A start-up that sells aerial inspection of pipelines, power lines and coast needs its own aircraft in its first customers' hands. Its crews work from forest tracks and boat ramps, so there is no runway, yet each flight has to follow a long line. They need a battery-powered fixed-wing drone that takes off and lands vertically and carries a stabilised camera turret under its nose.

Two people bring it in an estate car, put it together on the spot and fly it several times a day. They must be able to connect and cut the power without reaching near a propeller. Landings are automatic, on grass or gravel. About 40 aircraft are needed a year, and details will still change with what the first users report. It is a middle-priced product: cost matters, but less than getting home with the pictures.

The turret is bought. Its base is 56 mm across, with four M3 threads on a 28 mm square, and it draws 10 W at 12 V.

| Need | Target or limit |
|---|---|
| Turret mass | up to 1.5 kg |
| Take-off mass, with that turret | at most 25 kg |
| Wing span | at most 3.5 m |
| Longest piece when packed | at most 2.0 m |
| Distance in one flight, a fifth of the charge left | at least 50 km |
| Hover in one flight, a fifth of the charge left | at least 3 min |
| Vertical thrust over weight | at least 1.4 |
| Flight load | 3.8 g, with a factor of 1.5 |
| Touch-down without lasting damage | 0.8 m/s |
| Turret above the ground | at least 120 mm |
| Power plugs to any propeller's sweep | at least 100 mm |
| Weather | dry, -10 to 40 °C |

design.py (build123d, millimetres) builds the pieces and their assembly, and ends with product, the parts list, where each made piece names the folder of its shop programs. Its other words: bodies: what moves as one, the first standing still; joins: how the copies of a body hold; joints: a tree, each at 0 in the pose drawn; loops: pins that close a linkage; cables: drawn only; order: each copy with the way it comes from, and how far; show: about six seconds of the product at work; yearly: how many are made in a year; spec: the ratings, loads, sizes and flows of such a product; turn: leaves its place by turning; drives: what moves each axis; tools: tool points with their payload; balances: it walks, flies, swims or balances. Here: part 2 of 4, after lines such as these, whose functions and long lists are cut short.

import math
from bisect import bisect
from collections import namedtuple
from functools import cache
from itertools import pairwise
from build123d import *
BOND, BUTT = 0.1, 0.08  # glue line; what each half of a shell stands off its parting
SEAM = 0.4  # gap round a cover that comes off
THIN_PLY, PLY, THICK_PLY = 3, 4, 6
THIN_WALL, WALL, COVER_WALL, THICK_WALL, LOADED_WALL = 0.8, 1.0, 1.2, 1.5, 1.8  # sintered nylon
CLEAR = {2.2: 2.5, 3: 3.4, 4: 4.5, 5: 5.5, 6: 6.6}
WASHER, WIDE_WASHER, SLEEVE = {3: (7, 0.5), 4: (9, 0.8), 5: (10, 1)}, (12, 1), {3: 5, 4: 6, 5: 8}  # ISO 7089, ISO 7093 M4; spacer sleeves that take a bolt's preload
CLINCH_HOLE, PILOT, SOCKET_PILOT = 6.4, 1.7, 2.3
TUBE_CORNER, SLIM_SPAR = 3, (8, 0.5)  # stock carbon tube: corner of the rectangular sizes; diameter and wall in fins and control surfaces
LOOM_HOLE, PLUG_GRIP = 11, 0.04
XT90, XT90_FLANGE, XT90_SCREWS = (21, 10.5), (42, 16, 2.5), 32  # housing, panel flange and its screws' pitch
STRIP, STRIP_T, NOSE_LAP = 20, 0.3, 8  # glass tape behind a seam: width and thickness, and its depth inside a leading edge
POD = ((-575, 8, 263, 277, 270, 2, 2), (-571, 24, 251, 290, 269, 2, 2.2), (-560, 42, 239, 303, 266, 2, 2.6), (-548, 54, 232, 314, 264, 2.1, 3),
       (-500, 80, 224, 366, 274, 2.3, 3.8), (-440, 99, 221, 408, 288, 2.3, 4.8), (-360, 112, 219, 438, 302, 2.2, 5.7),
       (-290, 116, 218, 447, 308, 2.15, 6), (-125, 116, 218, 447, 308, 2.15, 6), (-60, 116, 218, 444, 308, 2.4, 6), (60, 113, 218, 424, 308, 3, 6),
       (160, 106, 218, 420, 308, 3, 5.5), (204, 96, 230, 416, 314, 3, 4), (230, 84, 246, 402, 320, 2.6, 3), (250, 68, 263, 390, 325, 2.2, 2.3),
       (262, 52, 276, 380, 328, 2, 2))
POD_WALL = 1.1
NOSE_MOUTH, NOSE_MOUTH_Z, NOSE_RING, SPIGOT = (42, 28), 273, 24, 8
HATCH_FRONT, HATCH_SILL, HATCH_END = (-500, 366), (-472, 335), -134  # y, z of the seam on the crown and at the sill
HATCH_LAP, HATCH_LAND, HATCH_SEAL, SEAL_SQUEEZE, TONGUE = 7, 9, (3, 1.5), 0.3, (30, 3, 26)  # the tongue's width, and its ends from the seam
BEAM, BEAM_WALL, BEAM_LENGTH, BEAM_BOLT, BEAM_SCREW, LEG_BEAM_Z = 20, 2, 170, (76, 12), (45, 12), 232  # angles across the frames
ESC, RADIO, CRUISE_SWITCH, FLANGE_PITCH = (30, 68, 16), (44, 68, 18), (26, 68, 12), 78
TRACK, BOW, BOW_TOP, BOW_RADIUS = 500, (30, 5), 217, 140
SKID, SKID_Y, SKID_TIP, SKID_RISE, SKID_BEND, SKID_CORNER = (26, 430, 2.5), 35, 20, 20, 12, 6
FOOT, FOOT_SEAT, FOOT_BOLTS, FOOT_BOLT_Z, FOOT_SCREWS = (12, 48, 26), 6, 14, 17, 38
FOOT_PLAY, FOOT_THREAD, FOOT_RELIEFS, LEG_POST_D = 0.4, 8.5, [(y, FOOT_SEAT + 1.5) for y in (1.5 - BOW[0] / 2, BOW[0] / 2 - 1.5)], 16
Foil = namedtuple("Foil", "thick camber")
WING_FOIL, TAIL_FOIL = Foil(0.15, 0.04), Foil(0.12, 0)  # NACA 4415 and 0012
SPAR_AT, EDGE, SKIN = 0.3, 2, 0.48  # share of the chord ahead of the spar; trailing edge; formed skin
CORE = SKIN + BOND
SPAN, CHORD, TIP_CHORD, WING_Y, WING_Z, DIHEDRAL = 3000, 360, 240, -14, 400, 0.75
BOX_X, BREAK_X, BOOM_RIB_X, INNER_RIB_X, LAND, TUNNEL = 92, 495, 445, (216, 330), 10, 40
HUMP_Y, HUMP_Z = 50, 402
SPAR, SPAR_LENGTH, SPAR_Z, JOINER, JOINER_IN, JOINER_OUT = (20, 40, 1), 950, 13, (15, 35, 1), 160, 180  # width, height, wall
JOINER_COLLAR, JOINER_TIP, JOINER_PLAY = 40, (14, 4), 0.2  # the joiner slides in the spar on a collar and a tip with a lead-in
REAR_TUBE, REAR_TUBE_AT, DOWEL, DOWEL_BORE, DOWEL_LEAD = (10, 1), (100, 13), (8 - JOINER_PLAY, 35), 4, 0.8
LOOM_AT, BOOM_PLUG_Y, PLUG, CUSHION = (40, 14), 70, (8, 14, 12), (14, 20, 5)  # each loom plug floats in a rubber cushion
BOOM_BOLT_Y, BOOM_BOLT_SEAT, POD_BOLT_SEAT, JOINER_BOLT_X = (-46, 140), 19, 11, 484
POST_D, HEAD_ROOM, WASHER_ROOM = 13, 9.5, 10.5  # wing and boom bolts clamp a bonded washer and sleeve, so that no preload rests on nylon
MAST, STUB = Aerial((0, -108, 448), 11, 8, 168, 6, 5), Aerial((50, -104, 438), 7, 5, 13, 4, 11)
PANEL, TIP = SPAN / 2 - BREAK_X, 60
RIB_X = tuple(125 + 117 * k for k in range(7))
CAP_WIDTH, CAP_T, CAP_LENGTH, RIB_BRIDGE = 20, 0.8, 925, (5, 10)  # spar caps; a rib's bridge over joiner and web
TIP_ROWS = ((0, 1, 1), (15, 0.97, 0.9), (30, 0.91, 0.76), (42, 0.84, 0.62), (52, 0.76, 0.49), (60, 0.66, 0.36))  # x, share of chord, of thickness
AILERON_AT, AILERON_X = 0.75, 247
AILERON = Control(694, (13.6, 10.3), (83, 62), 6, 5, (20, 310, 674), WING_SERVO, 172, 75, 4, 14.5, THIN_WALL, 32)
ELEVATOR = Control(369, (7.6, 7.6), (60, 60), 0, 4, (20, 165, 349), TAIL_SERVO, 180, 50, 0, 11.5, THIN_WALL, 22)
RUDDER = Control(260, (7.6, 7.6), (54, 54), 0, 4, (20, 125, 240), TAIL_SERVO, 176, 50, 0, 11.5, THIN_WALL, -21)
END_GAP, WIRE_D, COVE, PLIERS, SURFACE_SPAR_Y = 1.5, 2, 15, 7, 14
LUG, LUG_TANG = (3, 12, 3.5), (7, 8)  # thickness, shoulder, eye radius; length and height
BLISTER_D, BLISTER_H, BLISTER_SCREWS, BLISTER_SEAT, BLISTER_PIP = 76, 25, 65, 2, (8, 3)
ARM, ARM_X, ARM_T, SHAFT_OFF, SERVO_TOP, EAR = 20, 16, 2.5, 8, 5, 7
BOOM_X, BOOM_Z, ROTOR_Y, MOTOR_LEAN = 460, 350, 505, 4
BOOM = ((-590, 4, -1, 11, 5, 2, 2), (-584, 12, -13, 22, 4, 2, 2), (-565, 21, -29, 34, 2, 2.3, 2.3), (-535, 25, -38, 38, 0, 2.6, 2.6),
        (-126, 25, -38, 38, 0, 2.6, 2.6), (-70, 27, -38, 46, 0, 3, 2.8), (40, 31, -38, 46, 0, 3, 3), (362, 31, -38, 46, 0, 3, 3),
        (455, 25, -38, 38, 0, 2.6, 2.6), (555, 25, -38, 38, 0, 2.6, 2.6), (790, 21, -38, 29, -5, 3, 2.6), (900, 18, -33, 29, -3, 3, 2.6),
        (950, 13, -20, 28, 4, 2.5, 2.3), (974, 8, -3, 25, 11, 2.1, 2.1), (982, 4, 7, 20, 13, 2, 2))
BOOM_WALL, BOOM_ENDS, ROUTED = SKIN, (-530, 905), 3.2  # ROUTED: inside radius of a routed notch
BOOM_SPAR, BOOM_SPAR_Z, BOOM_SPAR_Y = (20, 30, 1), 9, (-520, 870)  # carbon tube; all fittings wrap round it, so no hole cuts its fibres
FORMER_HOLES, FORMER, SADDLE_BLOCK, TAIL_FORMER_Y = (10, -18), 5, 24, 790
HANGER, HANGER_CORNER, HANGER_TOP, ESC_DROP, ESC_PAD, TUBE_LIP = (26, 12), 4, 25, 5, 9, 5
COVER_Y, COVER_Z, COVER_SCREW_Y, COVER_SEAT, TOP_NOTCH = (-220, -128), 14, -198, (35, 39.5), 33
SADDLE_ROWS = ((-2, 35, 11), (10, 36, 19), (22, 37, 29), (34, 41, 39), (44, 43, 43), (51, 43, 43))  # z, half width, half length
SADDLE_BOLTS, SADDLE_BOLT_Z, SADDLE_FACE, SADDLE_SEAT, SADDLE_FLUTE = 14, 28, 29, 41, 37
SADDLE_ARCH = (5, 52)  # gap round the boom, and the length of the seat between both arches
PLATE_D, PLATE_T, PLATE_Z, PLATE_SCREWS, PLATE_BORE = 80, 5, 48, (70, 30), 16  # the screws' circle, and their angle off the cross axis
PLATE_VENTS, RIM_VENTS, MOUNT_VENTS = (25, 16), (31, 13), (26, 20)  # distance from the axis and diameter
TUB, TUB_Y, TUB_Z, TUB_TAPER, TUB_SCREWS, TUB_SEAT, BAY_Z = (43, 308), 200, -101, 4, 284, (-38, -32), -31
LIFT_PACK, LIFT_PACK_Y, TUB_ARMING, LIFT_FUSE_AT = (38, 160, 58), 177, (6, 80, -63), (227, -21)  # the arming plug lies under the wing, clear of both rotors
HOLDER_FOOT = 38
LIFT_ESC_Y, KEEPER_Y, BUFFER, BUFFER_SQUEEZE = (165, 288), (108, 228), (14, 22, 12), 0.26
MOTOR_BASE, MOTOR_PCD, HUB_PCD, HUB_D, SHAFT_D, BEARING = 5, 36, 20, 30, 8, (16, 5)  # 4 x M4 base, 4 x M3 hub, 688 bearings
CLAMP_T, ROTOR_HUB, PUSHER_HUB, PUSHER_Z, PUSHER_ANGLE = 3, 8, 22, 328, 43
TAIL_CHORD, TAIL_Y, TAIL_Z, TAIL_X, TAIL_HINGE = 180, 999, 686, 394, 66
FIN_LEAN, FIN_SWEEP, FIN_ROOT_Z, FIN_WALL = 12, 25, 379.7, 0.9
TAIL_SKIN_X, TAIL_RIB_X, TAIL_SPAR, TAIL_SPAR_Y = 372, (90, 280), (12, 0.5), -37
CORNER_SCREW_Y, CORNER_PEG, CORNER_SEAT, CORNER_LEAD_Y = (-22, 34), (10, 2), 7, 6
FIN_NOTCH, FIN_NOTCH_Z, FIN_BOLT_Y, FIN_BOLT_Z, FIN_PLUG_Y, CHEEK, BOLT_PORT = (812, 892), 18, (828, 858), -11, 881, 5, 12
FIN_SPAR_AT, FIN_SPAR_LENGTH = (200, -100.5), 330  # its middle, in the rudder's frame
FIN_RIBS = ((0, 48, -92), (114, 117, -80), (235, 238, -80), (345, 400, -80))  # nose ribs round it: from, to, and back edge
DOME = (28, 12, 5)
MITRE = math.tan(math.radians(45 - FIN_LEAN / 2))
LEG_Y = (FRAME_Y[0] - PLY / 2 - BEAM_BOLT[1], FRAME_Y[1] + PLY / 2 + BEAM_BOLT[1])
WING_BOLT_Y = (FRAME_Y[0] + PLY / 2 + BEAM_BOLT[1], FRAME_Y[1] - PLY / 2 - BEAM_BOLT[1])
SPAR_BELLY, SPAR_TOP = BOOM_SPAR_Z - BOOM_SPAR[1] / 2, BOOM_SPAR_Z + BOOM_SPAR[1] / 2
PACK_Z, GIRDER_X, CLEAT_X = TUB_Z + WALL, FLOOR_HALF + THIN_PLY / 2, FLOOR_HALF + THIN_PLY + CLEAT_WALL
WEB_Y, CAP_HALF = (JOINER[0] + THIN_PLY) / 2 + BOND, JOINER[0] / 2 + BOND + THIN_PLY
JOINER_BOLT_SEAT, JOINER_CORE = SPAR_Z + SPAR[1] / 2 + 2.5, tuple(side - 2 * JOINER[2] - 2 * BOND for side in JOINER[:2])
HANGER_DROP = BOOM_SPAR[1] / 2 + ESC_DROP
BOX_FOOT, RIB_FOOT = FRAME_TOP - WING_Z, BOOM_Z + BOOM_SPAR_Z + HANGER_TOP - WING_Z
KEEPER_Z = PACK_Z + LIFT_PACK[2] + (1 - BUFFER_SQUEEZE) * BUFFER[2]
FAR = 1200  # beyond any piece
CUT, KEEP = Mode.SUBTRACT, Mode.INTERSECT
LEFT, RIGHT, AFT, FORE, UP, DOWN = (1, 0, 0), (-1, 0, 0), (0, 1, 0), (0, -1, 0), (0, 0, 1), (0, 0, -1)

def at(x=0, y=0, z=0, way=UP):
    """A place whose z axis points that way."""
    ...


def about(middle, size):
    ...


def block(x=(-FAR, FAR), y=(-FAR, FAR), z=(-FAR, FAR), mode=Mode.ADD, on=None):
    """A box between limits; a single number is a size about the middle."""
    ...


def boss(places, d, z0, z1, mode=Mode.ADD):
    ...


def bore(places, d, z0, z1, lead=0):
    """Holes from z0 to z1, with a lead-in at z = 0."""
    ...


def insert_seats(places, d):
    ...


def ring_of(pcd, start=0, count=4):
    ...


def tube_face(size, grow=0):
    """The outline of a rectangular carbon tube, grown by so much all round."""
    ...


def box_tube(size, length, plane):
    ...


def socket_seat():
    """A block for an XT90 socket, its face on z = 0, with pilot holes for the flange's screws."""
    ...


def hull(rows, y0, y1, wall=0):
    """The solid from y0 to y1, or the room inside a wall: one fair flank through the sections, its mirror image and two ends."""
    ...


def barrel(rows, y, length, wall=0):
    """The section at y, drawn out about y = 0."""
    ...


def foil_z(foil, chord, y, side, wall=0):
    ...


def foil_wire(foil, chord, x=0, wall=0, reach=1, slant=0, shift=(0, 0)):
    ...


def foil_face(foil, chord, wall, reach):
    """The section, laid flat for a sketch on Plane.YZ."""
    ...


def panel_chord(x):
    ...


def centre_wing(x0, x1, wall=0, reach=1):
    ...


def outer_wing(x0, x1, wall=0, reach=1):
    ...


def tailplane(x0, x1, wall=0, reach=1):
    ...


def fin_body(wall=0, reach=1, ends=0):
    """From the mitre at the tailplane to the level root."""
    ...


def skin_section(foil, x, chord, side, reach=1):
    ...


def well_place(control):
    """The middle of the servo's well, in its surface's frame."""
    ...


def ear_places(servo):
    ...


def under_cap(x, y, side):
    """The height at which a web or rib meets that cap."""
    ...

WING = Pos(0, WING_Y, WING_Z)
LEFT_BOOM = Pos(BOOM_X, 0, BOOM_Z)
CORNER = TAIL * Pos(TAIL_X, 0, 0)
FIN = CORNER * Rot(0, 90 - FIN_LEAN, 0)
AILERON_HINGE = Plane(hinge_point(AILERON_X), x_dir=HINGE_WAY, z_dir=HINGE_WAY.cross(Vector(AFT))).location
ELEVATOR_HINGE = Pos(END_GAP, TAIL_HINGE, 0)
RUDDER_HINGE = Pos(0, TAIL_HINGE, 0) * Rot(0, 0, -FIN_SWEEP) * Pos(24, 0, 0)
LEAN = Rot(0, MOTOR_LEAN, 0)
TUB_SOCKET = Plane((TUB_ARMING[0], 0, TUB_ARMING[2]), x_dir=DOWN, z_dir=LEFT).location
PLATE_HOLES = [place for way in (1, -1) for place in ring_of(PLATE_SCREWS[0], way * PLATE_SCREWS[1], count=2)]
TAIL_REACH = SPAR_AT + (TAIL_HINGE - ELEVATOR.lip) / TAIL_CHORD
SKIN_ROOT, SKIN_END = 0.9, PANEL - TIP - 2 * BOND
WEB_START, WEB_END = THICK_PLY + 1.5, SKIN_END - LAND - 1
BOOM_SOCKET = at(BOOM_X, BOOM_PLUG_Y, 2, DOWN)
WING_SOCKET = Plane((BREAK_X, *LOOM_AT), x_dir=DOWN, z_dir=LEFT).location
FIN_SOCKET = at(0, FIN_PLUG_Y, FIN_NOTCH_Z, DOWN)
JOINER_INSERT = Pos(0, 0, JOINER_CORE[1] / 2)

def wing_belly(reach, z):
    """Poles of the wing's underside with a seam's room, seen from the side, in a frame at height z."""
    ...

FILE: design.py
def make_foot():
    """The bow's end lies in a pocket of the face at x = 0."""
    thick, long, high = FOOT
    with BuildPart() as foot:
        with BuildSketch(Plane.YZ):
            Polygon((-long / 2, 0), (long / 2, 0), (long / 2, 12), (BOW[0] / 2 + 3, high), (-BOW[0] / 2 - 3, high), (-long / 2, 12), align=None)
        extrude(amount=-thick)
        with BuildSketch(Plane.YZ):
            with Locations((0, FOOT_SEAT)):
                Rectangle(BOW[0] + FOOT_PLAY, high, align=(Align.CENTER, Align.MIN))
            with Locations(*FOOT_RELIEFS):
                Circle(2.5)  # corner reliefs
        extrude(amount=-BOW[1], mode=CUT)
        bore([at(0, y, FOOT_BOLT_Z, LEFT) for y in about(0, FOOT_BOLTS)], 4, -thick, 0)
        bore([Pos(-thick / 2, y, 0) for y in about(0, FOOT_SCREWS)], 3, 0, FOOT_THREAD)
        bore([Pos(-thick / 2, y, 0) for y in about(0, FOOT_SCREWS)], 2.5, 0, FOOT_THREAD + 1.8)
    return foot.part


def make_skid():
    wide, long, thick = SKID
    radius = SKID_BEND + thick / 2
    with BuildPart() as skid:
        with BuildLine(Plane.YZ) as path:
            flat = Line((0, thick / 2), (long / 2, thick / 2))
            JernArc(flat @ 1, flat % 1, radius, SKID_RISE)
        with BuildSketch(Plane.XZ):
            Rectangle(wide, thick, align=(Align.CENTER, Align.MIN))
        sweep(path=path.line)
        with BuildSketch(Pos(0, long / 2, SKID_BEND + thick) * Rot(SKID_RISE, 0, 0) * Pos(0, 0, -SKID_BEND - thick)) as tip:
            Rectangle(wide, SKID_TIP, align=(Align.CENTER, Align.MIN))
            fillet(tip.vertices().group_by(Axis.Y)[-1], SKID_CORNER)
        extrude(amount=thick)
        mirror(about=Plane.XZ)
        with Locations(*[at(0, y - SKID_Y, 0, DOWN) for leg in LEG_Y for y in about(leg, FOOT_SCREWS)]):
            CounterSinkHole(CLEAR[3] / 2, 1.12 * 3, counter_sink_angle=90)
    return skid.part


# ======== Centre wing
def spar_tunnels(x0, x1):
    """Sleeves round both spars, and the spars' bores."""
    rear = [at(0, *REAR_TUBE_AT, LEFT)]
    block((x0, x1), SPAR[0] + 3, about(SPAR_Z, SPAR[1] + 3))
    boss(rear, REAR_TUBE[0] + 3, x0, x1)
    block(y=SPAR[0] + 3 * BOND, z=about(SPAR_Z, SPAR[1] + 3 * BOND), mode=CUT)
    bore(rear, REAR_TUBE[0] + 3 * BOND, x0 - 1, x1 + 1)


def sleeve_bores(bolts, foot, seat):
    """The bolts' sleeves go in from below, and reach from the foot to the washer's seat."""
    bore([place * at(0, 0, foot, DOWN) for place in bolts], SLEEVE[5] + 2 * BOND, foot - seat, 0, lead=0.3)


def make_centre_box():
    end, foot = BOX_X + LAND, BOX_FOOT
    bolts = [Pos(x, y - WING_Y, 0) for y in WING_BOLT_Y for x in about(0, 2 * BEAM_BOLT[0])]
    aerials = [WING.inverse() * Pos(*aerial.at) for aerial in (MAST, STUB)]
    with BuildPart() as hump:
        add(WING.inverse() * hull(POD, HATCH_END, HUMP_Y))
        block(2 * BOX_X - 1, z=(HUMP_Z - WING_Z, FAR), mode=KEEP)
    with BuildPart() as hump_room:
        block(2 * BEAM_BOLT[0] - 20, z=(HUMP_Z - WING_Z + 2, FAR))
        block(y=(-FAR, HATCH_END + HATCH_LAP + 1 - WING_Y))  # the hatch's frame laps under it
        add(WING.inverse() * hull(POD, HATCH_END - 1, HUMP_Y - 1, POD_WALL), mode=KEEP)
    with BuildPart() as room:
        add(centre_wing(THICK_WALL - end, end - THICK_WALL, CORE + WALL, 0.88))
        add(centre_wing(2 - BOX_X, BOX_X - 2, WALL, 0.96))
        block(3, mode=CUT, on=bolts[:2])
        boss(bolts, POST_D, -FAR, FAR, CUT)
    with BuildPart() as box:
        add(centre_wing(-BOX_X, BOX_X))
        add(centre_wing(-end, end, CORE, 0.9))
        add(hump.part)
        bore(bolts, WASHER_ROOM, POD_BOLT_SEAT, 50)
        add(room.part, mode=CUT)
        add(hump_room.part, mode=CUT)
        spar_tunnels(-end, TUNNEL - end)
        spar_tunnels(end - TUNNEL, end)
        boss(bolts, POST_D + 3, foot, 2)
        sleeve_bores(bolts, foot, POD_BOLT_SEAT)
        bore([at(0, *LOOM_AT, LEFT), at(0, -45, 10, LEFT), at(0, 74, 14, LEFT)], 26, -FAR, FAR)
        with BuildSketch(Plane.XY.offset(2)):
            with Locations((0, -60), (0, 56), (0, 140)):
                RectangleRounded(124, 72, 12)
        extrude(amount=foot, mode=CUT)
        for place, aerial in zip(aerials, (MAST, STUB)):
            boss([place], 2 * aerial.stud + 2, -aerial.grip, 0)
            bore([place], CLEAR[aerial.stud], -aerial.grip - 1, 1)
    return box.part


def socket_pockets(places):
    """A loom socket stops on a shoulder; its leads go on through."""
    block(PLUG[0] + 2 * BOND, PLUG[1] + 2 * BOND, (-PLUG[2], 1), CUT, on=places)
    block(PLUG[0] - 2, PLUG[1] - 2, (-PLUG[2] - 4, 0), CUT, on=places)


@cache
def make_boom_rib():
    x0, x1, foot = BOOM_RIB_X, BREAK_X, RIB_FOOT
    bolts, joiner = [Pos(BOOM_X, y, 0) for y in BOOM_BOLT_Y], [Pos(JOINER_BOLT_X, 0, 0)]
    mouth = Plane(at(x1, 0, SPAR_Z, LEFT))
    with BuildPart() as room:
        add(centre_wing(x0 - 1, x1 - 2.5, CORE + LOADED_WALL, 0.88))
        block(about(BOOM_X, 4), mode=CUT)
        boss(bolts + joiner, POST_D, -FAR, FAR, CUT)
        block(PLUG[0] + 4, PLUG[1] + 4, (-PLUG[2] - 1.5, 20), CUT, on=[BOOM_SOCKET, WING_SOCKET])
        block(CUSHION[0] + 8, CUSHION[1] + 8, (-2, 20), CUT, on=[BOOM_SOCKET])
    with BuildPart() as rib:
        add(centre_wing(x0, x1, CORE, 0.9))
        add(room.part, mode=CUT)
        boss(bolts, POST_D + 5, foot, -3)
        spar_tunnels(x0, x1)
        block((SPAR_LENGTH / 2 + BOND, x1), SPAR[0] + 1, about(SPAR_Z, SPAR[1] + 1))  # the spar ends on this shoulder
        extrude(mouth * tube_face(SPAR, BOND - SPAR[2]), x0 - x1, mode=CUT)
        loft([mouth.offset(z) * tube_face(SPAR, z + BOND) for z in (-1.5, 0.5)], mode=CUT)  # lead-in
        sleeve_bores(bolts, foot, BOOM_BOLT_SEAT)
        bore(bolts, WASHER_ROOM, BOOM_BOLT_SEAT, FAR)
        bore(joiner, CLEAR[4], SPAR_Z, FAR)
        bore(joiner, 8, JOINER_BOLT_SEAT, FAR)
        socket_pockets([BOOM_SOCKET, WING_SOCKET])
        block(CUSHION[0] + 5, CUSHION[1] + 5, (0, 30), CUT, on=[BOOM_SOCKET])
        with BuildSketch(Plane.YZ):
            lightening(CHORD, (-76, 120, 166), Mode.ADD)
        extrude(amount=FAR, mode=CUT)
        with BuildSketch():  # lightening, under the skins
            with Locations(*[(BOOM_X + 19, y) for y in (-66, -34, 124, 156, 188)]):
                RectangleRounded(16, 26, 6)
        extrude(amount=FAR, both=True, mode=CUT)
        bore([at(BOOM_X, *LOOM_AT, LEFT), at(BOOM_X, BOOM_PLUG_Y, 22, LEFT)], 20, -3, 3)
    return rib.part


def make_centre_spar():
    return box_tube(SPAR, SPAR_LENGTH, Plane.YZ)


def make_joiner():
    with BuildPart() as joiner:
        with BuildSketch(Plane.YZ.offset(-JOINER_IN)):
            Rectangle(*JOINER[:2])
            Rectangle(JOINER[0] - 2 * JOINER[2], JOINER[1] - 2 * JOINER[2], mode=CUT)
        extrude(amount=JOINER_IN + JOINER_OUT)
        bore([Pos(JOINER_BOLT_X - BREAK_X, 0, 0)], CLEAR[4], 0, FAR)
    return joiner.part


def make_joiner_block():  # holds the insert by which the bolt draws the joiner up in the spar, so that it has no play
    with BuildPart() as plug:
        Box(14, *JOINER_CORE)
        chamfer(plug.edges(), 1)
        insert_seats([JOINER_INSERT], 4)
    return plug.part


def joiner_sleeve(length):
    with BuildPart() as sleeve:
        with BuildSketch():
            add(tube_face(SPAR, -SPAR[2] - JOINER_PLAY / 2))
            Rectangle(JOINER[0] + BOND, JOINER[1] + BOND, mode=CUT)
        extrude(amount=length)
    return sleeve.part


def make_joiner_collar():  # bears in the mouth of the centre spar, and keeps the aluminium off the carbon
    with BuildPart() as collar:
        add(joiner_sleeve(JOINER_COLLAR))
        chamfer(collar.faces().sort_by(Axis.Z)[-1].outer_wire().edges(), 0.4)
        bore([at(0, 0, BREAK_X - JOINER_BOLT_X, AFT)], CLEAR[4], -FAR, FAR)
    return collar.part


def make_joiner_tip():  # leads the joiner into the centre spar, and bears in it
    seat, lead = JOINER_TIP
    with BuildPart() as tip:
        add(joiner_sleeve(-seat))
        extrude(tube_face(SPAR, -SPAR[2] - JOINER_PLAY / 2), lead, taper=15)
        block(*[side - 3 for side in JOINER_CORE], mode=CUT)
    return tip.part


def make_wing_dowel():  # sets the outer panel's incidence in the rear tube
    with BuildPart() as dowel:
        boss([Pos()], DOWEL[0], 0, DOWEL[1])
        chamfer(dowel.edges().filter_by(GeomType.CIRCLE), DOWEL_LEAD)
        Hole(DOWEL_BORE / 2)
    return dowel.part


def make_plug_cushion():
    with BuildPart() as cushion:
        with BuildSketch():
            Rectangle(*CUSHION[:2])
            Rectangle(*PLUG[:2], mode=CUT)
        extrude(amount=CUSHION[2])
    return cushion.part


def rib_outline(chord, reach):
    """Adds a rib to its sketch; the nose strip passes ahead of it."""
    add(foil_face(WING_FOIL, chord, CORE, reach))
    with Locations((NOSE_LAP + SEAM - SPAR_AT * chord, 0)):
        Rectangle(FAR, FAR, align=(Align.MAX, Align.CENTER), mode=CUT)


def lightening(chord, places, mode=CUT):
    """Round holes on the camber line of a rib's sketch; the loom runs through the one behind the spar."""
    for y in places:
        low, high = (foil_z(WING_FOIL, chord, y, side) for side in (-1, 1))
        with Locations((y, (low + high) / 2)):
            Circle(round(0.28 * (high - low)), mode=mode)


def make_inner_rib():
    with BuildPart() as rib:
        with BuildSketch(Plane.YZ):
            rib_outline(CHORD, 0.92)
            with Locations((0, SPAR_Z)):
                Rectangle(SPAR[0] + 2 * BOND, SPAR[1] + 2 * BOND, mode=CUT)
            with Locations(REAR_TUBE_AT):
                Circle(REAR_TUBE[0] / 2 + BOND, mode=CUT)
            lightening(CHORD, (-75, -40, LOOM_AT[0], 74, 128, 160))
        extrude(amount=THIN_PLY / 2, both=True)
    return rib.part


SKIN_BOLTS = [*[(BOOM_X, y) for y in BOOM_BOLT_Y], (JOINER_BOLT_X, 0)]


def inner_skin_cutouts(side):
    """Above: the bolts' holes. Below: the window over the boom."""
    with BuildSketch() as cuts:
        if side > 0:
            with Locations(*SKIN_BOLTS):
                Circle(HEAD_ROOM / 2)
        else:
            with Locations((BOOM_X, sum(BOOM_BOLT_Y) / 2)):
                SlotCenterToCenter(BOOM_BOLT_Y[1] - BOOM_BOLT_Y[0], POST_D + 7, rotation=90)
    return cuts.sketch


@cache
def make_inner_skin(side):
    ends, edge = (BOX_X + 2 * BOND, BREAK_X - 2 * BOND), (1 - SPAR_AT) * CHORD
    with BuildPart() as skin:
        loft([skin_section(WING_FOIL, x, CHORD, side) for x in ends], ruled=True)
        block(ends, (edge - SKIN, edge), tuple(sorted((side * BUTT, side * (EDGE - SKIN) / 2))))  # the trailing edge turns in
        extrude(Pos(0, 0, -FAR) * inner_skin_cutouts(side), 2 * FAR, dir=UP, mode=CUT)
    return skin.part


# ======== Outer wing
def well_window(hinge, control):
    """The window of a skin's sketch that a servo's well stands in."""
    middle = (hinge * well_place(control) * Pos(0, 0, 1 - control.pad)).position
    with Locations((middle.X, middle.Y)):
        Circle(BLISTER_D / 2 + 0.3)


def outer_skin_cutouts(side):
    """The aileron's bay, the slanted trailing edge and, below, the servo's window."""
    corner = lambda x, y: tuple((AILERON_HINGE * Pos(x, y, 0)).position)[:2]
    edge = lambda x: (x, (1 - SPAR_AT) * panel_chord(x) - SEAM)
    root, out = corner(-END_GAP, -AILERON.lip), corner(AILERON.length + 30, -AILERON.lip)
    with BuildSketch() as cuts:
        Polygon(edge(-20), edge(root[0]), root, out, (out[0], CHORD), (-20, CHORD), align=None)
        with Locations((root[0] + 2, root[1] + 2)):
            Circle(ROUTED + 0.1)
        if side < 0:
            well_window(AILERON_HINGE, AILERON)
    return cuts.sketch


@cache
def make_outer_skin(side):
    with BuildPart() as skin:
        loft([skin_section(WING_FOIL, x, panel_chord(x), side) for x in (SKIN_ROOT, SKIN_END)], ruled=True)
        extrude(Pos(0, 0, -FAR) * outer_skin_cutouts(side), 2 * FAR, dir=UP, mode=CUT)
    return skin.part


ROOT_TENON = about(SPAR_Z, JOINER[1])


def make_root_rib():
    with BuildPart() as rib:
        with BuildSketch(Plane.YZ):
            add(foil_face(WING_FOIL, panel_chord(THICK_PLY + 1), CORE, 0.92))
            with Locations((0, SPAR_Z)):
                Rectangle(2 * (CAP_HALF + BOND), ROOT_TENON[1] - ROOT_TENON[0] + 3 * BOND, mode=CUT)
            with Locations(REAR_TUBE_AT):
                Circle(DOWEL[0] / 2 + BOND / 2, mode=CUT)
            with Locations(LOOM_AT):
                Rectangle(CUSHION[1] + BOND, CUSHION[0] + BOND, mode=CUT)
            lightening(CHORD, (-75, -40, 70, 135, 165))
        extrude(amount=THICK_PLY / 2, both=True)
    return rib.part


def make_outer_rib(k):
    x = RIB_X[k] + THIN_PLY / 2
    chord = panel_chord(x)
    reach = 0.92 if x < AILERON_X else AILERON_AT - (COVE + THIN_PLY + BOND) / chord
    with BuildPart() as rib:
        with BuildSketch(Plane.YZ):
            rib_outline(chord, reach)
            edges = -CAP_HALF - 2 * BOND, CAP_HALF + 2 * BOND
            for side in (1, -1):
                Polygon(*[(y, under_cap(x, y, side)) for y in edges[::side]], *[(y, side * CHORD) for y in edges[::-side]], align=None, mode=CUT)
            with Locations((-CAP_HALF - BOND, under_cap(x, -WEB_Y, 1) - RIB_BRIDGE[x > JOINER_OUT])):  # it drops over the webs
                Rectangle(2 * (CAP_HALF + BOND), CHORD, align=(Align.MIN, Align.MAX), mode=CUT)
            lightening(chord, [y for y in (-40, LOOM_AT[0], 75, 108, 140) if y + 18 < (reach - SPAR_AT) * chord])
        extrude(amount=THIN_PLY / 2, both=True)
    return rib.part


def make_web(y, tip):
    """Stands between the caps, beside the joiner, with a notch for each rib. Its length lies along y."""
    edge = lambda x, side: (x, under_cap(x, y, side))
    ribs = [x for x in RIB_X if x < tip]
    with BuildPart() as web:
        with BuildSketch(Plane.YZ):
            Polygon((SKIN_ROOT, ROOT_TENON[0]), (WEB_START, ROOT_TENON[0]), edge(WEB_START, -1), edge(tip, -1), edge(tip, 1), edge(WEB_START, 1),
                    (WEB_START, ROOT_TENON[1]), (SKIN_ROOT, ROOT_TENON[1]), align=None)
            for x in ribs:
                with Locations((x, under_cap(x, -WEB_Y, 1))):
                    Rectangle(THIN_PLY + 2 * BOND, 2 * (RIB_BRIDGE[x > JOINER_OUT] + BOND), mode=CUT)
            for a, b in pairwise(x for x in (*RIB_X[2:], WEB_END) if x <= tip):
                with Locations(*[(x, (edge(x, 1)[1] + edge(x, -1)[1]) / 2) for x in about((a + b) / 2, 48)]):
                    SlotOverall(34, 18, mode=CUT)  # lightening
        extrude(amount=THIN_PLY / 2, both=True)
    return web.part


def make_main_web():
    return make_web(-WEB_Y, WEB_END)


def make_joiner_web():
    return make_web(WEB_Y, WEB_END)  # as long as the main web, so that both edges of the caps are held


def make_spar_cap():  # pultruded carbon strip, bonded to webs and skin
    with BuildPart() as cap:
        block(CAP_T, (WEB_START, WEB_START + CAP_LENGTH), about(CAP_HALF, CAP_WIDTH))
    return cap.part


def make_edge_strip():  # closes the trailing edge from the root to the aileron
    with BuildPart() as strip:
        add(outer_wing(SKIN_ROOT, AILERON_X, CORE, 0.998))
        add(outer_wing(0, AILERON_X + 1, 0, 0.97), mode=CUT)
    return strip.part


def lug_slots(places):
    with Locations(*[(x, 0) for x in places]):
        Rectangle(LUG[0] + 2 * BOND, LUG_TANG[1] + 2 * BOND, mode=CUT)


def make_aileron_spar():
    """Its length lies along y, measured along the hinge."""
    def corner(along, side):
        p = (AILERON_HINGE * Pos(along, -COVE, 0)).position
        return along, foil_z(WING_FOIL, panel_chord(p.X), p.Y, side, CORE - BOND / 2) - p.Z
    root, tip = -2.3, AILERON.length - 6
    with BuildPart() as spar:
        with BuildSketch(Plane.YZ):
            Polygon(corner(root, -1), corner(tip, -1), corner(tip, 1), corner(root, 1), align=None)
            lug_slots(AILERON.lugs)
        extrude(amount=THIN_PLY / 2, both=True)
    return spar.part


@cache
def make_wing_tip():
    """The leading edge sweeps back and the underside up; the trailing edge runs on straight."""
    start = PANEL - TIP
    chord, wire_end = panel_chord(start), AILERON_HINGE * Pos(AILERON.length + AILERON.stub, 0, 0)

    def sections(rows, wall, reach):
        for x, long, thick in rows:
            foil = Foil(WING_FOIL.thick * thick, WING_FOIL.camber * thick)
            rise = 0.88 * (foil_z(WING_FOIL, chord, 0, 1) - foil_z(foil, chord * long, 0, 1))
            yield Face(foil_wire(foil, chord * long, start + x, wall, reach, shift=((1 - SPAR_AT) * (panel_chord(start + x) - chord * long), rise)))
    with BuildPart() as tip:
        loft(list(sections(TIP_ROWS, 0, 1)))
        loft(list(sections([(max(x, 2), long - 0.02, thick) for x, long, thick in TIP_ROWS[:-1]], 1.3, 0.88)), mode=CUT)
        add(outer_wing(start - LAND, start + 1, CORE, 0.7))
        add(outer_wing(start - LAND - 1, start + 3, CORE + THICK_WALL, 0.69), mode=CUT)
        bore([wire_end * at(way=LEFT)], WIRE_D + 1, -AILERON.stub, 0)
        block((-10, 14), PLIERS, (-FAR, 5), CUT, on=[wire_end])  # the hinge wire's way out
    return tip.part


# ======== Control surfaces and their drives
def surface_section(control, x, wall=0):
    radius, chord = (a + (b - a) * x / control.length for a, b in (control.radii, control.chords))
    share = 0.94 if wall else 1
    r, end, half = radius - wall, chord * share, radius + (EDGE / 2 - radius) * share - wall
    with BuildSketch(Rot(-control.droop, 0, 0) * Plane.YZ.offset(x).location) as section:
        with BuildLine():
            ThreePointArc((0, r), (-r, 0), (0, -r))
            Polyline((0, -r), (end, -half), (end, half), (0, r))
        make_face()
    return section.sketch.face()


def surface_spar(control):
    return Rot(-control.droop, 0, 0) * Pos(control.length / 2, SURFACE_SPAR_Y, 0)


@cache
def make_surface(control, start=0, end=1):
    """That share of an aileron, elevator or rudder: hollow, with a rib at each hinge, the horn, and the bore for its carbon spar."""
    x0, x1 = start * control.length, end * control.length
    lugs, horn = [Pos(x, 0, 0) for x in control.lugs if x0 < x < x1], control.at + ARM_X
    with BuildPart() as room:
        loft([surface_section(control, x, control.wall) for x in (x0 + 2, x1 - 2)], ruled=True)
        block(7, mode=CUT, on=lugs)
        block(about(horn, 4), mode=CUT)
    with BuildPart() as surface:
        loft([surface_section(control, x) for x in (x0, x1)], ruled=True)
        add(room.part, mode=CUT)
        block(LUG[0] + 0.6, (-FAR, LUG[2] + 1.5), mode=CUT, on=lugs)
        bore([at(way=LEFT)], WIRE_D + 0.3, x0 - 1, x1 + 1)
        if x0 < horn < x1:
            with BuildSketch(Rot(control.lean, 0, 0) * Plane.YZ.offset(horn).location):
                Polygon((3, -4), (-2.8, 1 - ARM), (2.4, -1.7 - ARM), (9, -10), (22, -4), align=None)
                with Locations((0, -ARM)):
                    Circle(3.2)
                    Circle(1.1, mode=CUT)
            extrude(amount=ARM_T / 2, both=True)
        bore([surface_spar(control) * at(way=LEFT)], SLIM_SPAR[0] + 2 * BOND, -FAR, FAR)
    return surface.part


def make_hinge_lug():
    thick, shoulder, eye = LUG
    with BuildPart() as lug:
        with BuildSketch(Plane.YZ):
            Polygon((0, eye), (-COVE, shoulder / 2), (-COVE, -shoulder / 2), (0, -eye), align=None)
            Circle(eye)
            with Locations((-COVE - LUG_TANG[0] / 2, 0)):
                Rectangle(*LUG_TANG)
            Circle(WIRE_D / 2 + 0.05, mode=CUT)
        extrude(amount=thick / 2, both=True)
        chamfer(lug.edges().filter_by(Axis.X).group_by(Axis.Y)[0], 1)
    return lug.part


def wire_length(control):
    return control.length + abs(control.stub)


def make_hinge_wire(control):
    with BuildPart() as wire:
        with BuildSketch(Plane.YZ):
            Circle(WIRE_D / 2)
        extrude(amount=wire_length(control) / 2, both=True)
    return wire.part


def servo_well(control):
    """A ring with the blister's bosses and two rails for the servo's ears, left tall to be cut to the far skin."""
    screws, tall = [Pos(0, y, -control.pad) for y in about(0, BLISTER_SCREWS)], 60
    with BuildPart() as pocket:
        boss([Pos()], BLISTER_D - 2.4, -tall, tall)
        boss(screws, 9, -tall, 8, CUT)
        block(y=EAR - 1, z=(1, 7), mode=CUT, on=[Pos(0, y, 0) for y in about(0, control.servo.long + EAR)])
    with BuildPart() as well:
        boss([Pos()], BLISTER_D, -control.pad, tall - 1)
        add(pocket.part, mode=CUT)
        bore(screws, PILOT, -1, 6)
        bore(ear_places(control.servo), PILOT, 0, 6.2)
        bore([at(0, 0, 1, LEFT)], 9, -tall, tall)
    return well.part


def servo_frame(control, hinge, body):
    """The well, cut to the room between the skins, with a flange on each of them."""
    place = hinge * well_place(control)
    x0, x1 = about(place.position.X, 2 * BLISTER_D)
    with BuildPart() as frame:
        boss([Pos()], BLISTER_D + 12, -FAR, FAR)
        bore([Pos()], BLISTER_D - 1, -FAR, FAR)
        block(y=BLISTER_D - 12, mode=KEEP)
        add(place.inverse() * body(x0, x1, CORE + 1.2, 0.9), mode=CUT)
        add(servo_well(control))
        add(place.inverse() * body(x0, x1, CORE, 0.9), mode=KEEP)
        with BuildPart():  # the collar that stands through the skin
            add(servo_well(control))
            block(z=(-FAR, -4.5), mode=KEEP)
    return frame.part


@cache
def make_aileron_frame():
    return servo_frame(AILERON, AILERON_HINGE, outer_wing)


@cache
def make_elevator_frame():
    return servo_frame(ELEVATOR, ELEVATOR_HINGE, tailplane)


@cache
def make_blister():
    """Its rim lies on z = 0, and the dome hangs below, with a pip on its crown."""
    radius = (BLISTER_D ** 2 / 4 + BLISTER_H ** 2) / (2 * BLISTER_H)
    screws = [Pos(0, y, 0) for y in about(0, BLISTER_SCREWS)]
    with BuildPart() as room:
        with Locations((0, 0, radius - BLISTER_H)):
            Sphere(radius - WALL)
        boss(screws, 10, -FAR, FAR, CUT)
    with BuildPart() as blister:
        with Locations((0, 0, radius - BLISTER_H)):
            Sphere(radius)
        block(z=(-FAR, 0), mode=KEEP)
        boss([Pos(0, 0, -BLISTER_H)], BLISTER_PIP[0], -BLISTER_PIP[1], WALL)
        fillet(blister.edges().sort_by(Axis.Z)[0], 2)
        add(room.part, mode=CUT)
        bore(screws, CLEAR[2.2], -FAR, 1)
        bore(screws, 5, -FAR, -BLISTER_SEAT)
        with BuildSketch(Plane.XZ):  # the pushrod's way out
            with Locations((ARM_X + 1, 0)):
                RectangleRounded(12, 26, 3)
        extrude(amount=-BLISTER_D, mode=CUT)
    return blister.part


# ======== Booms
def boom_cutouts():
    """Seen from the side: notches under saddles, cover, wing and fin, the battery bay, and ports for the fin's bolts."""
    notch = lambda y, z, way: Pos(sum(y) / 2, z + way * 20) * RectangleRounded(y[1] - y[0], 40, ROUTED, mode=Mode.PRIVATE)
    belly = wing_belly(0.55, BOOM_Z)
    with BuildSketch() as cuts:
        with BuildLine():
            Bezier(*belly)
            Polyline(belly[-1], (belly[-1][0], 70), (belly[0][0], 70), belly[0])
        make_face()
        add(notch((belly[-1][0] - 20, WING_Y + (1 - SPAR_AT) * CHORD - 20), belly[-1][1] - 1, 1))
        for y in (about(-ROTOR_Y + 6, 56), about(ROTOR_Y - 6, 56), (COVER_Y[0] + 12, COVER_Y[1] - 12)):
            add(notch(y, TOP_NOTCH, 1))
        for y in (-ROTOR_Y, ROTOR_Y):
            add(notch(about(y, SADDLE_BLOCK), SPAR_TOP, 1))
        add(notch(FIN_NOTCH, FIN_NOTCH_Z, 1))
        add(notch(about(TUB_Y, TUB_SCREWS + 18), BAY_Z, -1))
        with Locations(*[(y, FIN_BOLT_Z) for y in FIN_BOLT_Y]):
            Circle(BOLT_PORT / 2)
    return cuts.sketch

SADDLE_BOLT_Y = [y for rotor in (-ROTOR_Y, ROTOR_Y) for y in about(rotor, SADDLE_BOLTS)]
HANGER_Y = [WING_Y + y for y in BOOM_BOLT_Y]
ESC_SCREW_Y = [y for esc in LIFT_ESC_Y for y in about(esc, FLANGE_PITCH)]  # the first goes into the rear hanger


@cache
def make_boom_shell():
    with BuildPart() as shell:
        add(hull(BOOM, *BOOM_ENDS))
        add(hull(BOOM, BOOM_ENDS[0] - 1, BOOM_ENDS[1] + 1, BOOM_WALL), mode=CUT)
        block(x=(BUTT, FAR), mode=KEEP)
        extrude(Plane.YZ * boom_cutouts(), FAR, dir=LEFT, mode=CUT)
    return shell.part


def make_boom_cap(k):
    """The boom's nose (0) or tail (1), with a spigot that is bonded into the shells."""
    way, seam, tip = (-1, 1)[k], BOOM_ENDS[k], BOOM[-k][0]
    span = lambda a, b: sorted((a, b))
    with BuildPart() as cap:
        add(hull(BOOM, *span(seam + way * 2 * BOND, tip)))
        add(hull(BOOM, *span(seam + way * 2.5, tip - way * SPIGOT), WALL), mode=CUT)
        with Locations((0, seam - way * (SPIGOT / 2 - 1), 0)):
            add(barrel(BOOM, seam, SPIGOT, BOOM_WALL + BOND))
            add(barrel(BOOM, seam, SPIGOT + 4, BOOM_WALL + THICK_WALL), mode=CUT)
    return cap.part


def make_boom_spar():
    return box_tube(BOOM_SPAR, BOOM_SPAR_Y[1] - BOOM_SPAR_Y[0], Plane.XZ)


def make_controller_pad():  # bonded under the spar
    with BuildPart() as pad:
        block(ESC_PAD + 2, ESC_PAD, (-ESC_DROP, -BOND))
        fillet(pad.edges().filter_by(Axis.Z), 2)
        insert_seats([at(0, 0, -ESC_DROP, DOWN)], 3)
    return pad.part


def plug_collar(place):
    """Holds a cushion on a ledge, so that its plug mates as the joint closes and can't back out."""
    block(CUSHION[0] + 3, CUSHION[1] + 3, (-THICK_WALL, CUSHION[2]), on=[place])
    block(CUSHION[0] + BOND, CUSHION[1] + BOND, (0, FAR), CUT, on=[place])
    block(PLUG[0] + 2, PLUG[1] - 2, (-THICK_WALL, 0), CUT, on=[place])


def make_boom_plug_holder():  # straddles the spar
    seat = WING_Z + BOOM_SOCKET.position.Z - PLUG[2] - BOOM_Z - SPAR_TOP
    with BuildPart() as holder:
        block(BOOM_SPAR[0] + 3, HOLDER_FOOT, (-TUBE_LIP, THICK_WALL))
        block(BOOM_SPAR[0] + 2 * BOND, z=(-FAR, 0), mode=CUT)
        block(CUSHION[0] + 3, CUSHION[1] + 3, (0, seat))
        block(y=CUSHION[1] - 1, mode=CUT)
        plug_collar(Pos(0, 0, seat))
    return holder.part


def make_fin_plug_holder():  # plugs into the spar's end; its tongue holds the sleeves of the fin's bolts under the spar
    end, seat, tongue = BOOM_SPAR_Y[1] - FIN_PLUG_Y, FIN_NOTCH_Z - PLUG[2], SPAR_BELLY - 3
    bolts = [Pos(0, y - FIN_PLUG_Y, FIN_BOLT_Z) for y in FIN_BOLT_Y]
    eye = 2 * (SPAR_BELLY - BOND - FIN_BOLT_Z)
    with BuildPart() as holder:
        extrude(Plane(at(0, end, BOOM_SPAR_Z, FORE)) * tube_face(BOOM_SPAR, -BOOM_SPAR[2] - BOND), 7)
        chamfer(holder.edges().group_by(Axis.Y)[0], 0.5)
        block(BOOM_SPAR[0] - 6, (end - 7, end - 2), about(BOOM_SPAR_Z, BOOM_SPAR[1] - 6), CUT)
        block(BOOM_SPAR[0], (end, end + THICK_WALL), (tongue, seat))
        block(BOOM_SPAR[0], (FIN_BOLT_Y[0] - FIN_PLUG_Y, end), (tongue, SPAR_BELLY - BOND))
        block(BOOM_SPAR[0], eye, eye, on=bolts)
        bore([place * at(way=LEFT) for place in bolts], SLEEVE[4] + 2 * BOND, -FAR, FAR)
        plug_collar(Pos(0, 0, seat))
    return holder.part


def make_arming_bracket():  # hangs from the spar into the battery pod, which so comes away without any lead
    long, foot = XT90_FLANGE[1] + 4, TUB_ARMING[2] - XT90_FLANGE[0] / 2 - 1
    with BuildPart() as bracket:
        block((TUB_ARMING[0] - 12, TUB_ARMING[0] + 4), long, (foot, SPAR_BELLY))
        block(y=long - 3, mode=CUT)
        block((TUB_ARMING[0] - 2, TUB_ARMING[0]), long, (foot + XT90_FLANGE[0], SPAR_BELLY))
        block(BOOM_SPAR[0] + 3, long, (SPAR_BELLY - 2, BOOM_SPAR_Z))
        block(BOOM_SPAR[0] + 2 * BOND, z=(SPAR_BELLY - BOND, FAR), mode=CUT)
        add(TUB_SOCKET * socket_seat())
    return bracket.part


def make_pack_keeper():  # hangs under the spar and presses a foam buffer on the lift pack; the rear one carries the fuses
    high = SPAR_BELLY - BOND - KEEPER_Z
    with BuildPart() as keeper:
        block(*BUFFER[:2], (0, high))
        block(BOOM_SPAR[0], BUFFER[1], (high - 2, high))
        with BuildSketch(Plane.XZ):
            with Locations((0, high / 2)):
                RectangleRounded(BUFFER[0] - 2 * THICK_WALL, high - 4, 2)
        extrude(amount=BUFFER[1], both=True, mode=CUT)
    return keeper.part


def former(y, length):
    """Fills the boom round its spar, with two ways for cables and cooling air."""
    with BuildPart() as strips:
        block(STRIP + 1, 2 * length)
        add(barrel(BOOM, y, 3 * length, BOOM_WALL + CORE + 1.5 * BOND), mode=CUT)
    with BuildPart() as body:
        add(barrel(BOOM, y, length, BOOM_WALL + 1.5 * BOND))
        add(strips.part, mode=CUT)
        block(BOOM_SPAR[0] + 3 * BOND, z=about(BOOM_SPAR_Z, BOOM_SPAR[1] + 3 * BOND), mode=CUT)
        bore([at(x, 0, FORMER_HOLES[1], AFT) for x in about(0, 2 * FORMER_HOLES[0])], LOOM_HOLE, -length, length)
    return body.part


def make_saddle_block():
    with BuildPart() as body:
        add(former(ROTOR_Y, SADDLE_BLOCK))
        block(z=(SPAR_BELLY - 3, TOP_NOTCH), mode=KEEP)
        bore([at(0, y, SADDLE_BOLT_Z, LEFT) for y in about(0, SADDLE_BOLTS)], SLEEVE[3] + 2 * BOND, -FAR, FAR)
        block(20, SADDLE_BLOCK - 4, 20, CUT, on=[Pos(x, 0, z) for x in about(0, BOOM_SPAR[0] + 24) for z in about(BOOM_SPAR_Z, 32)])  # lightening
    return body.part


def make_front_former():
    with BuildPart() as body:
        add(former(COVER_SCREW_Y, FORMER))
        block(z=(COVER_SEAT[0], FAR), mode=CUT)
        boss([Pos(0, 0, COVER_SEAT[0])], 9, -8, 0)
        insert_seats([Pos(0, 0, COVER_SEAT[0])], 3)
    return body.part


def make_bay_former():
    with BuildPart() as body:
        add(former(TUB_Y, FORMER))
        block(z=(TUB_SEAT[1], BOOM_SPAR_Z + BOOM_SPAR[1] / 2 + 3), mode=KEEP)
        boss([Pos(0, 0, TUB_SEAT[1])], 10, 0, 8.5)
        insert_seats([at(0, 0, TUB_SEAT[1], DOWN)], 4)
        bore([at(x, 0, BOOM_SPAR_Z, AFT) for x in about(0, 2 * BOOM_SPAR[0])], 14, -FORMER, FORMER)
    return body.part


def make_tail_former():
    return former(TAIL_FORMER_Y + FORMER, FORMER)


def make_boom_cover():
    (front, back), screw = COVER_Y, [Pos(0, COVER_SCREW_Y, 0)]
    with BuildPart() as cover:
        add(barrel(BOOM, front, FAR, -2))
        add(barrel(BOOM, front, FAR, -SEAM), mode=CUT)
        with BuildSketch(Plane.YZ):
            with Locations(((front + back) / 2, COVER_Z + 25)):
                RectangleRounded(back - front, 50, 18)
        extrude(amount=BOOM_X, both=True, mode=KEEP)
        boss(screw, 9, COVER_SEAT[0], COVER_SEAT[1] - 0.5)
        bore(screw, CLEAR[3], 0, FAR)
        bore(screw, 6.5, COVER_SEAT[1], FAR)
    return cover.part


def make_hanger():  # a closed collar, bonded round the spar: the wing's bolt goes in above, a controller's screw below
    with BuildPart() as hanger:
        with BuildSketch(Plane.XZ):
            with Locations((0, (HANGER_TOP - HANGER_DROP) / 2)):
                RectangleRounded(HANGER[0], HANGER_TOP + HANGER_DROP, HANGER_CORNER)
            add(tube_face(BOOM_SPAR, BOND), mode=CUT)
        extrude(amount=HANGER[1] / 2, both=True)
        bore([Pos()], 5, 0, HANGER_TOP)
        bore([Pos()], 3, -HANGER_DROP, 0)
    return hanger.part


def make_saddle():
    """Straddles the boom and leans the motor outward; its cross bolts and the plate's four screws run in sleeves, so that no preload rests on the nylon."""
    legs = [LEAN * place for place in PLATE_HOLES]
    bolts = [at(0, y, SADDLE_BOLT_Z, way) for y in about(0, SADDLE_BOLTS) for way in (LEFT, RIGHT)]

    def funnel(rows, wall):
        with BuildPart() as body:
            for z, half_width, half_length in rows:
                with BuildSketch(LEAN * Pos(0, 0, z)):
                    Ellipse(half_width - wall, half_length - wall)
            loft()
        return body.part
    with BuildPart() as room:
        add(funnel([*SADDLE_ROWS[2:-1], (PLATE_Z + 1, *SADDLE_ROWS[-1][1:])], 5))
        add(barrel(BOOM, ROTOR_Y, 200, -2), mode=CUT)
        boss(legs, 14, -FAR, FAR, CUT)
        block(y=2 * PLATE_HOLES[0].position.Y, z=(0, SADDLE_BOLT_Z + 6), mode=CUT)
    with BuildPart() as arches:  # its ends stand clear of the boom
        add(barrel(BOOM, ROTOR_Y, 200, -SADDLE_ARCH[0]))
        block(y=SADDLE_ARCH[1], mode=CUT)
    with BuildPart() as saddle:
        add(funnel(SADDLE_ROWS, 0))
        add(barrel(BOOM, ROTOR_Y, 200, -1.5 * BOND), mode=CUT)
        bore([LEAN * Pos(0, 0, SADDLE_ROWS[-1][0])], PLATE_D + 0.4, PLATE_Z - SADDLE_ROWS[-1][0], 1, lead=0.5)
        add([room.part, arches.part], mode=CUT)
        with BuildSketch(Plane.XZ):  # cooling air, and the way of the leads
            with Locations((2, 36)):
                RectangleRounded(24, 20, 5)
        extrude(amount=PLATE_D, both=True, mode=CUT)
        bore(legs, SLEEVE[4] + 2 * BOND, 0, FAR)
        bore(legs, WASHER[4][0] + 0.6, 0, SADDLE_SEAT)
        block((0, PLATE_D / 4), WASHER[4][0] + 1.6, (0, SADDLE_FLUTE), CUT, on=legs)  # below the heads, the driver's way lies open to the flank
        bore(bolts, SLEEVE[3] + 2 * BOND, 0, FAR)
        bore(bolts, 8, SADDLE_FACE, FAR)
    return saddle.part


def make_motor_plate():
    with BuildPart() as plate:
        with BuildSketch():
            Circle(PLATE_D / 2)
            Circle(PLATE_BORE / 2, mode=CUT)
            with PolarLocations(PLATE_VENTS[0], 4, 45):
                Circle(PLATE_VENTS[1] / 2, mode=CUT)
            with PolarLocations(RIM_VENTS[0], 4):
                Circle(RIM_VENTS[1] / 2, mode=CUT)
        extrude(amount=PLATE_T)
        bore(PLATE_HOLES, 4, 0, PLATE_T)
        with Locations(*[p * Rot(180, 0, 0) for p in ring_of(MOTOR_PCD)]):
            CounterSinkHole(CLEAR[4] / 2, 1.12 * 4, counter_sink_angle=90)
    return plate.part


@cache
def make_battery_pod():
    posts = [Pos(0, y, 0) for y in about(0, TUB_SCREWS)]

    def tub(wall):
        with BuildPart() as body:
            with BuildSketch(Plane.XY.offset(TUB_Z + wall)):
                RectangleRounded(TUB[0] - 2 * wall, TUB[1] - 2 * wall, 14 - wall)
            extrude(amount=-TUB_Z - 15, taper=-TUB_TAPER)
            fillet(body.edges().group_by(Axis.Z)[0], 4 - wall)
        return body.part
    with BuildPart() as pod:
        add(tub(0))
        add(tub(WALL), mode=CUT)
        block(30, 2.5, (-0.5, 12), on=[Pos(0, y - TUB_Y, PACK_Z) for y in about(LIFT_PACK_Y, LIFT_PACK[1] + 3.5)])  # the pack's end stops
        add(barrel(BOOM, TUB_Y, FAR, -SEAM), mode=CUT)
        boss(posts, 11, TUB_Z + 0.5, TUB_SEAT[1])
        bore(posts, CLEAR[4], TUB_Z, 0)
        bore(posts, 8.4, TUB_Z - 1, TUB_SEAT[0])
        with BuildSketch(Plane.XY.offset(TUB_Z - 1)):  # air slots
            with GridLocations(22, TUB_SCREWS - 4, 2, 2):
                SlotOverall(12, 5, rotation=90)
        extrude(amount=4, mode=CUT)
        with BuildSketch(Pos(0, TUB_ARMING[1] - TUB_Y, 0) * TUB_SOCKET):  # the pod comes off only with the arming plug out
            RectangleRounded(XT90[0] + 2, XT90[1] + 2, 1)
        extrude(amount=TUB[0], mode=CUT)
    return pod.part


def make_rotor_clamp():
    with BuildPart() as clamp:
        boss([Pos()], HUB_D, 0, CLAMP_T)
        chamfer(clamp.edges().sort_by(Axis.Z)[-1], 0.5)
        Hole(SHAFT_D / 2)
        bore(ring_of(HUB_PCD, 45), CLEAR[3], 0, CLAMP_T)
    return clamp.part


# ======== Tail
def tail_skin_cutouts(side):
    with BuildSketch() as cuts:
        if side > 0:
            Circle(DOME[0] / 2 + 2 * BOND)
        else:
            well_window(ELEVATOR_HINGE, ELEVATOR)
            mirror(about=Plane.YZ)
    return cuts.sketch


def make_tail_skin(side):
    with BuildPart() as skin:
        extrude(skin_section(TAIL_FOIL, 2 * BOND - TAIL_SKIN_X, TAIL_CHORD, side, TAIL_REACH), 2 * TAIL_SKIN_X - 4 * BOND, dir=LEFT)
        extrude(Pos(0, 0, -FAR) * tail_skin_cutouts(side), 2 * FAR, dir=UP, mode=CUT)
    return skin.part


TAIL_RIB_REACH = SPAR_AT + (TAIL_HINGE - COVE - THIN_PLY - BOND) / TAIL_CHORD


def make_tail_rib():
    with BuildPart() as rib:
        with BuildSketch(Plane.YZ):
            add(foil_face(TAIL_FOIL, TAIL_CHORD, CORE, TAIL_RIB_REACH))
            with Locations((TAIL_SPAR_Y, 0)):
                Circle(TAIL_SPAR[0] / 2 + BOND, mode=CUT)
            with Locations((TAIL_SPAR_Y + 3, 0)):
                Rectangle(FAR, FAR, align=(Align.MAX, Align.CENTER), mode=CUT)
            with Locations((CORNER_LEAD_Y, 0)):
                SlotOverall(50, 10, mode=CUT)
        extrude(amount=THIN_PLY / 2, both=True)
    return rib.part


def make_antenna_rib():
    with BuildPart() as rib:
        block(3)
        boss([Pos()], DOME[0] + 6, 1, FAR)
        add(tailplane(-DOME[0], DOME[0], CORE, TAIL_RIB_REACH), mode=KEEP)
        block(y=(-FAR, NOSE_LAP + SEAM - SPAR_AT * TAIL_CHORD), mode=CUT)
        bore([Pos()], DOME[0] + 2 * BOND, 4, FAR)
        bore([at(0, TAIL_SPAR_Y, 0, LEFT)], TAIL_SPAR[0] + 2 * BOND, -FAR, FAR)
        bore([Pos()], 16, -6, FAR)
    return rib.part


def make_elevator_spar():
    with BuildPart() as spar:
        with BuildSketch(Plane.XZ):
            Rectangle(2 * (TAIL_SKIN_X - LAND - BOND), 2 * foil_z(TAIL_FOIL, TAIL_CHORD, TAIL_HINGE - COVE, 1, CORE - BOND / 2))
            lug_slots([side * (END_GAP + x) for x in ELEVATOR.lugs for side in (1, -1)])
        extrude(amount=THIN_PLY / 2, both=True)
    return spar.part


CORNER_PEGS = [at(CORNER_PEG[1], y, 0, LEFT) for y in CORNER_SCREW_Y]
CORNER_LEAD = [Rot(0, 135 - FIN_LEAN / 2, 0) * Pos(0, CORNER_LEAD_Y, 0)]


@cache
def make_tail_corner():
    """Ends the tailplane on the mitre; its two pegs locate the fin and take its screws."""
    start = TAIL_SKIN_X - TAIL_X
    spar = [at(start, TAIL_SPAR_Y, 0, LEFT)]
    with BuildPart() as room:
        loft([Face(foil_wire(TAIL_FOIL, TAIL_CHORD, x, COVER_WALL, 0.85, slant)) for x, slant in ((start + 2, 0), (-3, MITRE))], ruled=True)
        add(tailplane(start - LAND - 1, start + 3, CORE + THICK_WALL, TAIL_RIB_REACH))
        block(y=(-FAR, TAIL_SPAR_Y + TAIL_SPAR[0] / 2 + 2), mode=CUT)
        block(CORNER_PEG[0] + 1, z=(-10, 20), mode=CUT, on=CORNER_PEGS)
    with BuildPart() as corner:
        loft([Face(foil_wire(TAIL_FOIL, TAIL_CHORD, start)), Face(foil_wire(TAIL_FOIL, TAIL_CHORD, -BOND, slant=MITRE))], ruled=True)
        add(tailplane(start - LAND, start + 1, CORE, TAIL_RIB_REACH + THIN_PLY / TAIL_CHORD))
        add(room.part, mode=CUT)
        boss(CORNER_PEGS, CORNER_PEG[0], -8, 0)
        insert_seats(CORNER_PEGS, 4)
        bore(spar, TAIL_SPAR[0] + 2 * BOND, -FAR, SPIGOT + 0.5)
        bore([at(0, TAIL_HINGE, 0, LEFT)], WIRE_D + 1, -FAR, FAR)
        bore([at(0, TAIL_HINGE, 0, LEFT)], PLIERS, -LAND, FAR)
        bore(CORNER_LEAD, 9, -4, 8)
    return corner.part


@cache
def make_fin():
    boom, corner, well = FIN.inverse() * LEFT_BOOM, FIN.inverse() * CORNER, RUDDER_HINGE * well_place(RUDDER)
    pegs, bay = [corner * p for p in CORNER_PEGS], (-END_GAP, RUDDER.length + END_GAP)
    notch = (FIN_NOTCH[0] + 2, FIN_NOTCH[1] - 2)
    with BuildPart() as room:
        add(fin_body(FIN_WALL, 0.92, 3))
        block((bay[0] - THICK_WALL, bay[1] + THICK_WALL), (-COVE - PLY, FAR), mode=CUT, on=[RUDDER_HINGE])
        block((-FAR, 10), CORNER_PEG[0] + 5, mode=CUT, on=[Pos(0, y, 0) for y in CORNER_SCREW_Y])
        for x0, x1, back in FIN_RIBS:
            block((x0, x1), (-FAR, back), mode=CUT, on=[RUDDER_HINGE])
    with BuildPart() as frame:
        add(well * servo_well(RUDDER))
        add(fin_body(WALL / 2, 0.9, 1), mode=KEEP)
        with BuildPart():
            add(well * servo_well(RUDDER))
            block(z=(-FAR, -4.5), mode=KEEP)
    with BuildPart() as foot:  # fills the boom's notch, and forks over its spar; the bolts close the fork below it
        add(hull(BOOM, *notch))
        block(z=(FIN_NOTCH_Z + SEAM, FAR), mode=KEEP)
        block(14, (notch[0] + 2, notch[1] - 0.5), (FIN_NOTCH_Z + 2, FIN_ROOT_Z - BOOM_Z + 2))
        block(BOOM_SPAR[0] + 2 * CHEEK, (notch[0] + 2, BOOM_SPAR_Y[1]), (0, FIN_NOTCH_Z + 1))
        with BuildSketch(Plane.YZ):
            with Locations(*[(y, FIN_BOLT_Z / 2) for y in FIN_BOLT_Y]):
                SlotCenterToCenter(-FIN_BOLT_Z, BOLT_PORT, rotation=90)
        extrude(amount=BOOM_SPAR[0] / 2 + CHEEK, both=True)
        block(BOOM_SPAR[0] + 0.5, (0, BOOM_SPAR_Y[1] + 1), (-FAR, BOOM_SPAR_Z + BOOM_SPAR[1] / 2), CUT)
        bore([at(0, y, FIN_BOLT_Z, LEFT) for y in FIN_BOLT_Y], CLEAR[4], -FAR, FAR)
    with BuildPart() as fin:
        add(fin_body())
        add(room.part, mode=CUT)
        bore([well], BLISTER_D - 1, -FAR, 0)
        add(frame.part)
        block(bay, (-RUDDER.lip, FAR), mode=CUT, on=[RUDDER_HINGE])
        block(bay, (-COVE, 0), 2 * RUDDER.radii[0] - 0.6, CUT, on=[RUDDER_HINGE])
        block(LUG[0] + 2 * BOND, (-COVE - LUG_TANG[0] - 1, 0), LUG_TANG[1] + 2 * BOND, CUT, on=[RUDDER_HINGE * Pos(x, 0, 0) for x in RUDDER.lugs])
        bore([RUDDER_HINGE * at(way=LEFT)], PLIERS, -FAR, 0)  # lets the hinge wire in and the powder out
        bore([RUDDER_HINGE * at(*FIN_SPAR_AT, 0, LEFT)], SLIM_SPAR[0] + 2 * BOND, -FIN_SPAR_LENGTH / 2, FAR)
        add(boom * foot.part)
        socket_pockets([boom * FIN_SOCKET])
        bore(pegs, CORNER_PEG[0] + 0.3, -20, 0)
        bore(pegs, CLEAR[4], 0, 20)
        bore(pegs, 8.2, CORNER_SEAT, 20)
        bore([corner * p for p in CORNER_LEAD], 9, -2, 5)
    return fin.part


# ======== Bought units
def bearing_heights(motor):
    return 2, motor.high - 6 - BEARING[1]


def make_motor_base(motor):
    with BuildPart() as base:
        boss([Pos()], motor.d - 10, 0, MOTOR_BASE)
        boss([Pos()], motor.d - 2, 0, 2)
        boss([Pos()], BEARING[0] + 5, 0, motor.high - 6)
        bore(ring_of(0.62 * motor.d, 45), 0.18 * motor.d, 0, MOTOR_BASE)
        bore(ring_of(MOTOR_PCD), 4, 0, MOTOR_BASE)
        Hole(BEARING[0] / 2 - 1)
        bore([Pos()], BEARING[0], 0, bearing_heights(motor)[0] + BEARING[1])
        bore([Pos()], BEARING[0], bearing_heights(motor)[1], motor.high)
    return base.part


def make_motor_stator(motor):
    radius, low, high = motor.d / 2 - 4.4, MOTOR_BASE + 3, motor.high - 9
    with BuildPart() as stator:
        with BuildSketch(Plane.XY.offset(low)):
            Circle(radius)
            Circle(radius - 1.5, mode=CUT)
            with PolarLocations(radius, motor.slots, 180 / motor.slots):
                Rectangle(5, 2.5, mode=CUT)
            with PolarLocations(radius / 2, motor.slots):
                Rectangle(radius - 1, motor.tooth)
            Circle(0.55 * radius)
            Circle(BEARING[0] / 2 + 2.5, mode=CUT)
        extrude(amount=high - low)
        block((0.6 * radius, radius - 2.5), motor.coil, (low - 1.5, high + 1.5), on=ring_of(0, count=motor.slots))  # coils
    return stator.part


def make_motor_bell(motor):
    """Vented bell with its magnets, shaft and the pilot for the propeller."""
    r, h, seat, shaft = motor.d / 2, motor.high, motor.high + motor.boss, SHAFT_D / 2 - 0.02
    cone = [(HUB_D / 2 + 3.5, h)] if motor.boss else []
    with BuildPart() as bell:
        with BuildSketch(Plane.XZ):
            Polygon((0, 0.4), (shaft, 0.4), (shaft, 1.2), (3, 1.2), (3, 1.95), (shaft, 1.95), (shaft, h - 5.95), (5.2, h - 5.95), (5.2, h - 5.5),
                    (HUB_D / 2, h - 5.5), (HUB_D / 2 + 1, h - 3), (r - motor.can, h - 7), (r - motor.can, 2.6), (r, 2.6), (r, h - 6), (r - 2, h - 4.5), *cone,
                    (HUB_D / 2, seat), (shaft, seat), (shaft, seat + 4.5), (shaft - 0.5, seat + 5), (0, seat + 5), align=None)
        revolve()
        bore(ring_of(r + HUB_D / 2 - 2, count=8), min(r - HUB_D / 2 - 7, 16), h - 7.5, h)
        block((r - 4, r - 1.2), 2 / 3 * math.pi * motor.d / motor.poles, (MOTOR_BASE + 2.5, h - 8.5), on=ring_of(0, count=motor.poles))  # magnets
        bore(ring_of(HUB_PCD, 45), 3, h - 6, seat)
    return bell.part


def make_ring(outside, inside, length):
    with BuildPart() as ring:
        boss([Pos()], outside, 0, length)
        Hole(inside / 2)
    return ring.part


def make_circlip():
    with BuildPart() as clip:
        add(make_ring(11, 6, 0.7))
        block(3, (0, FAR), mode=CUT)
    return clip.part
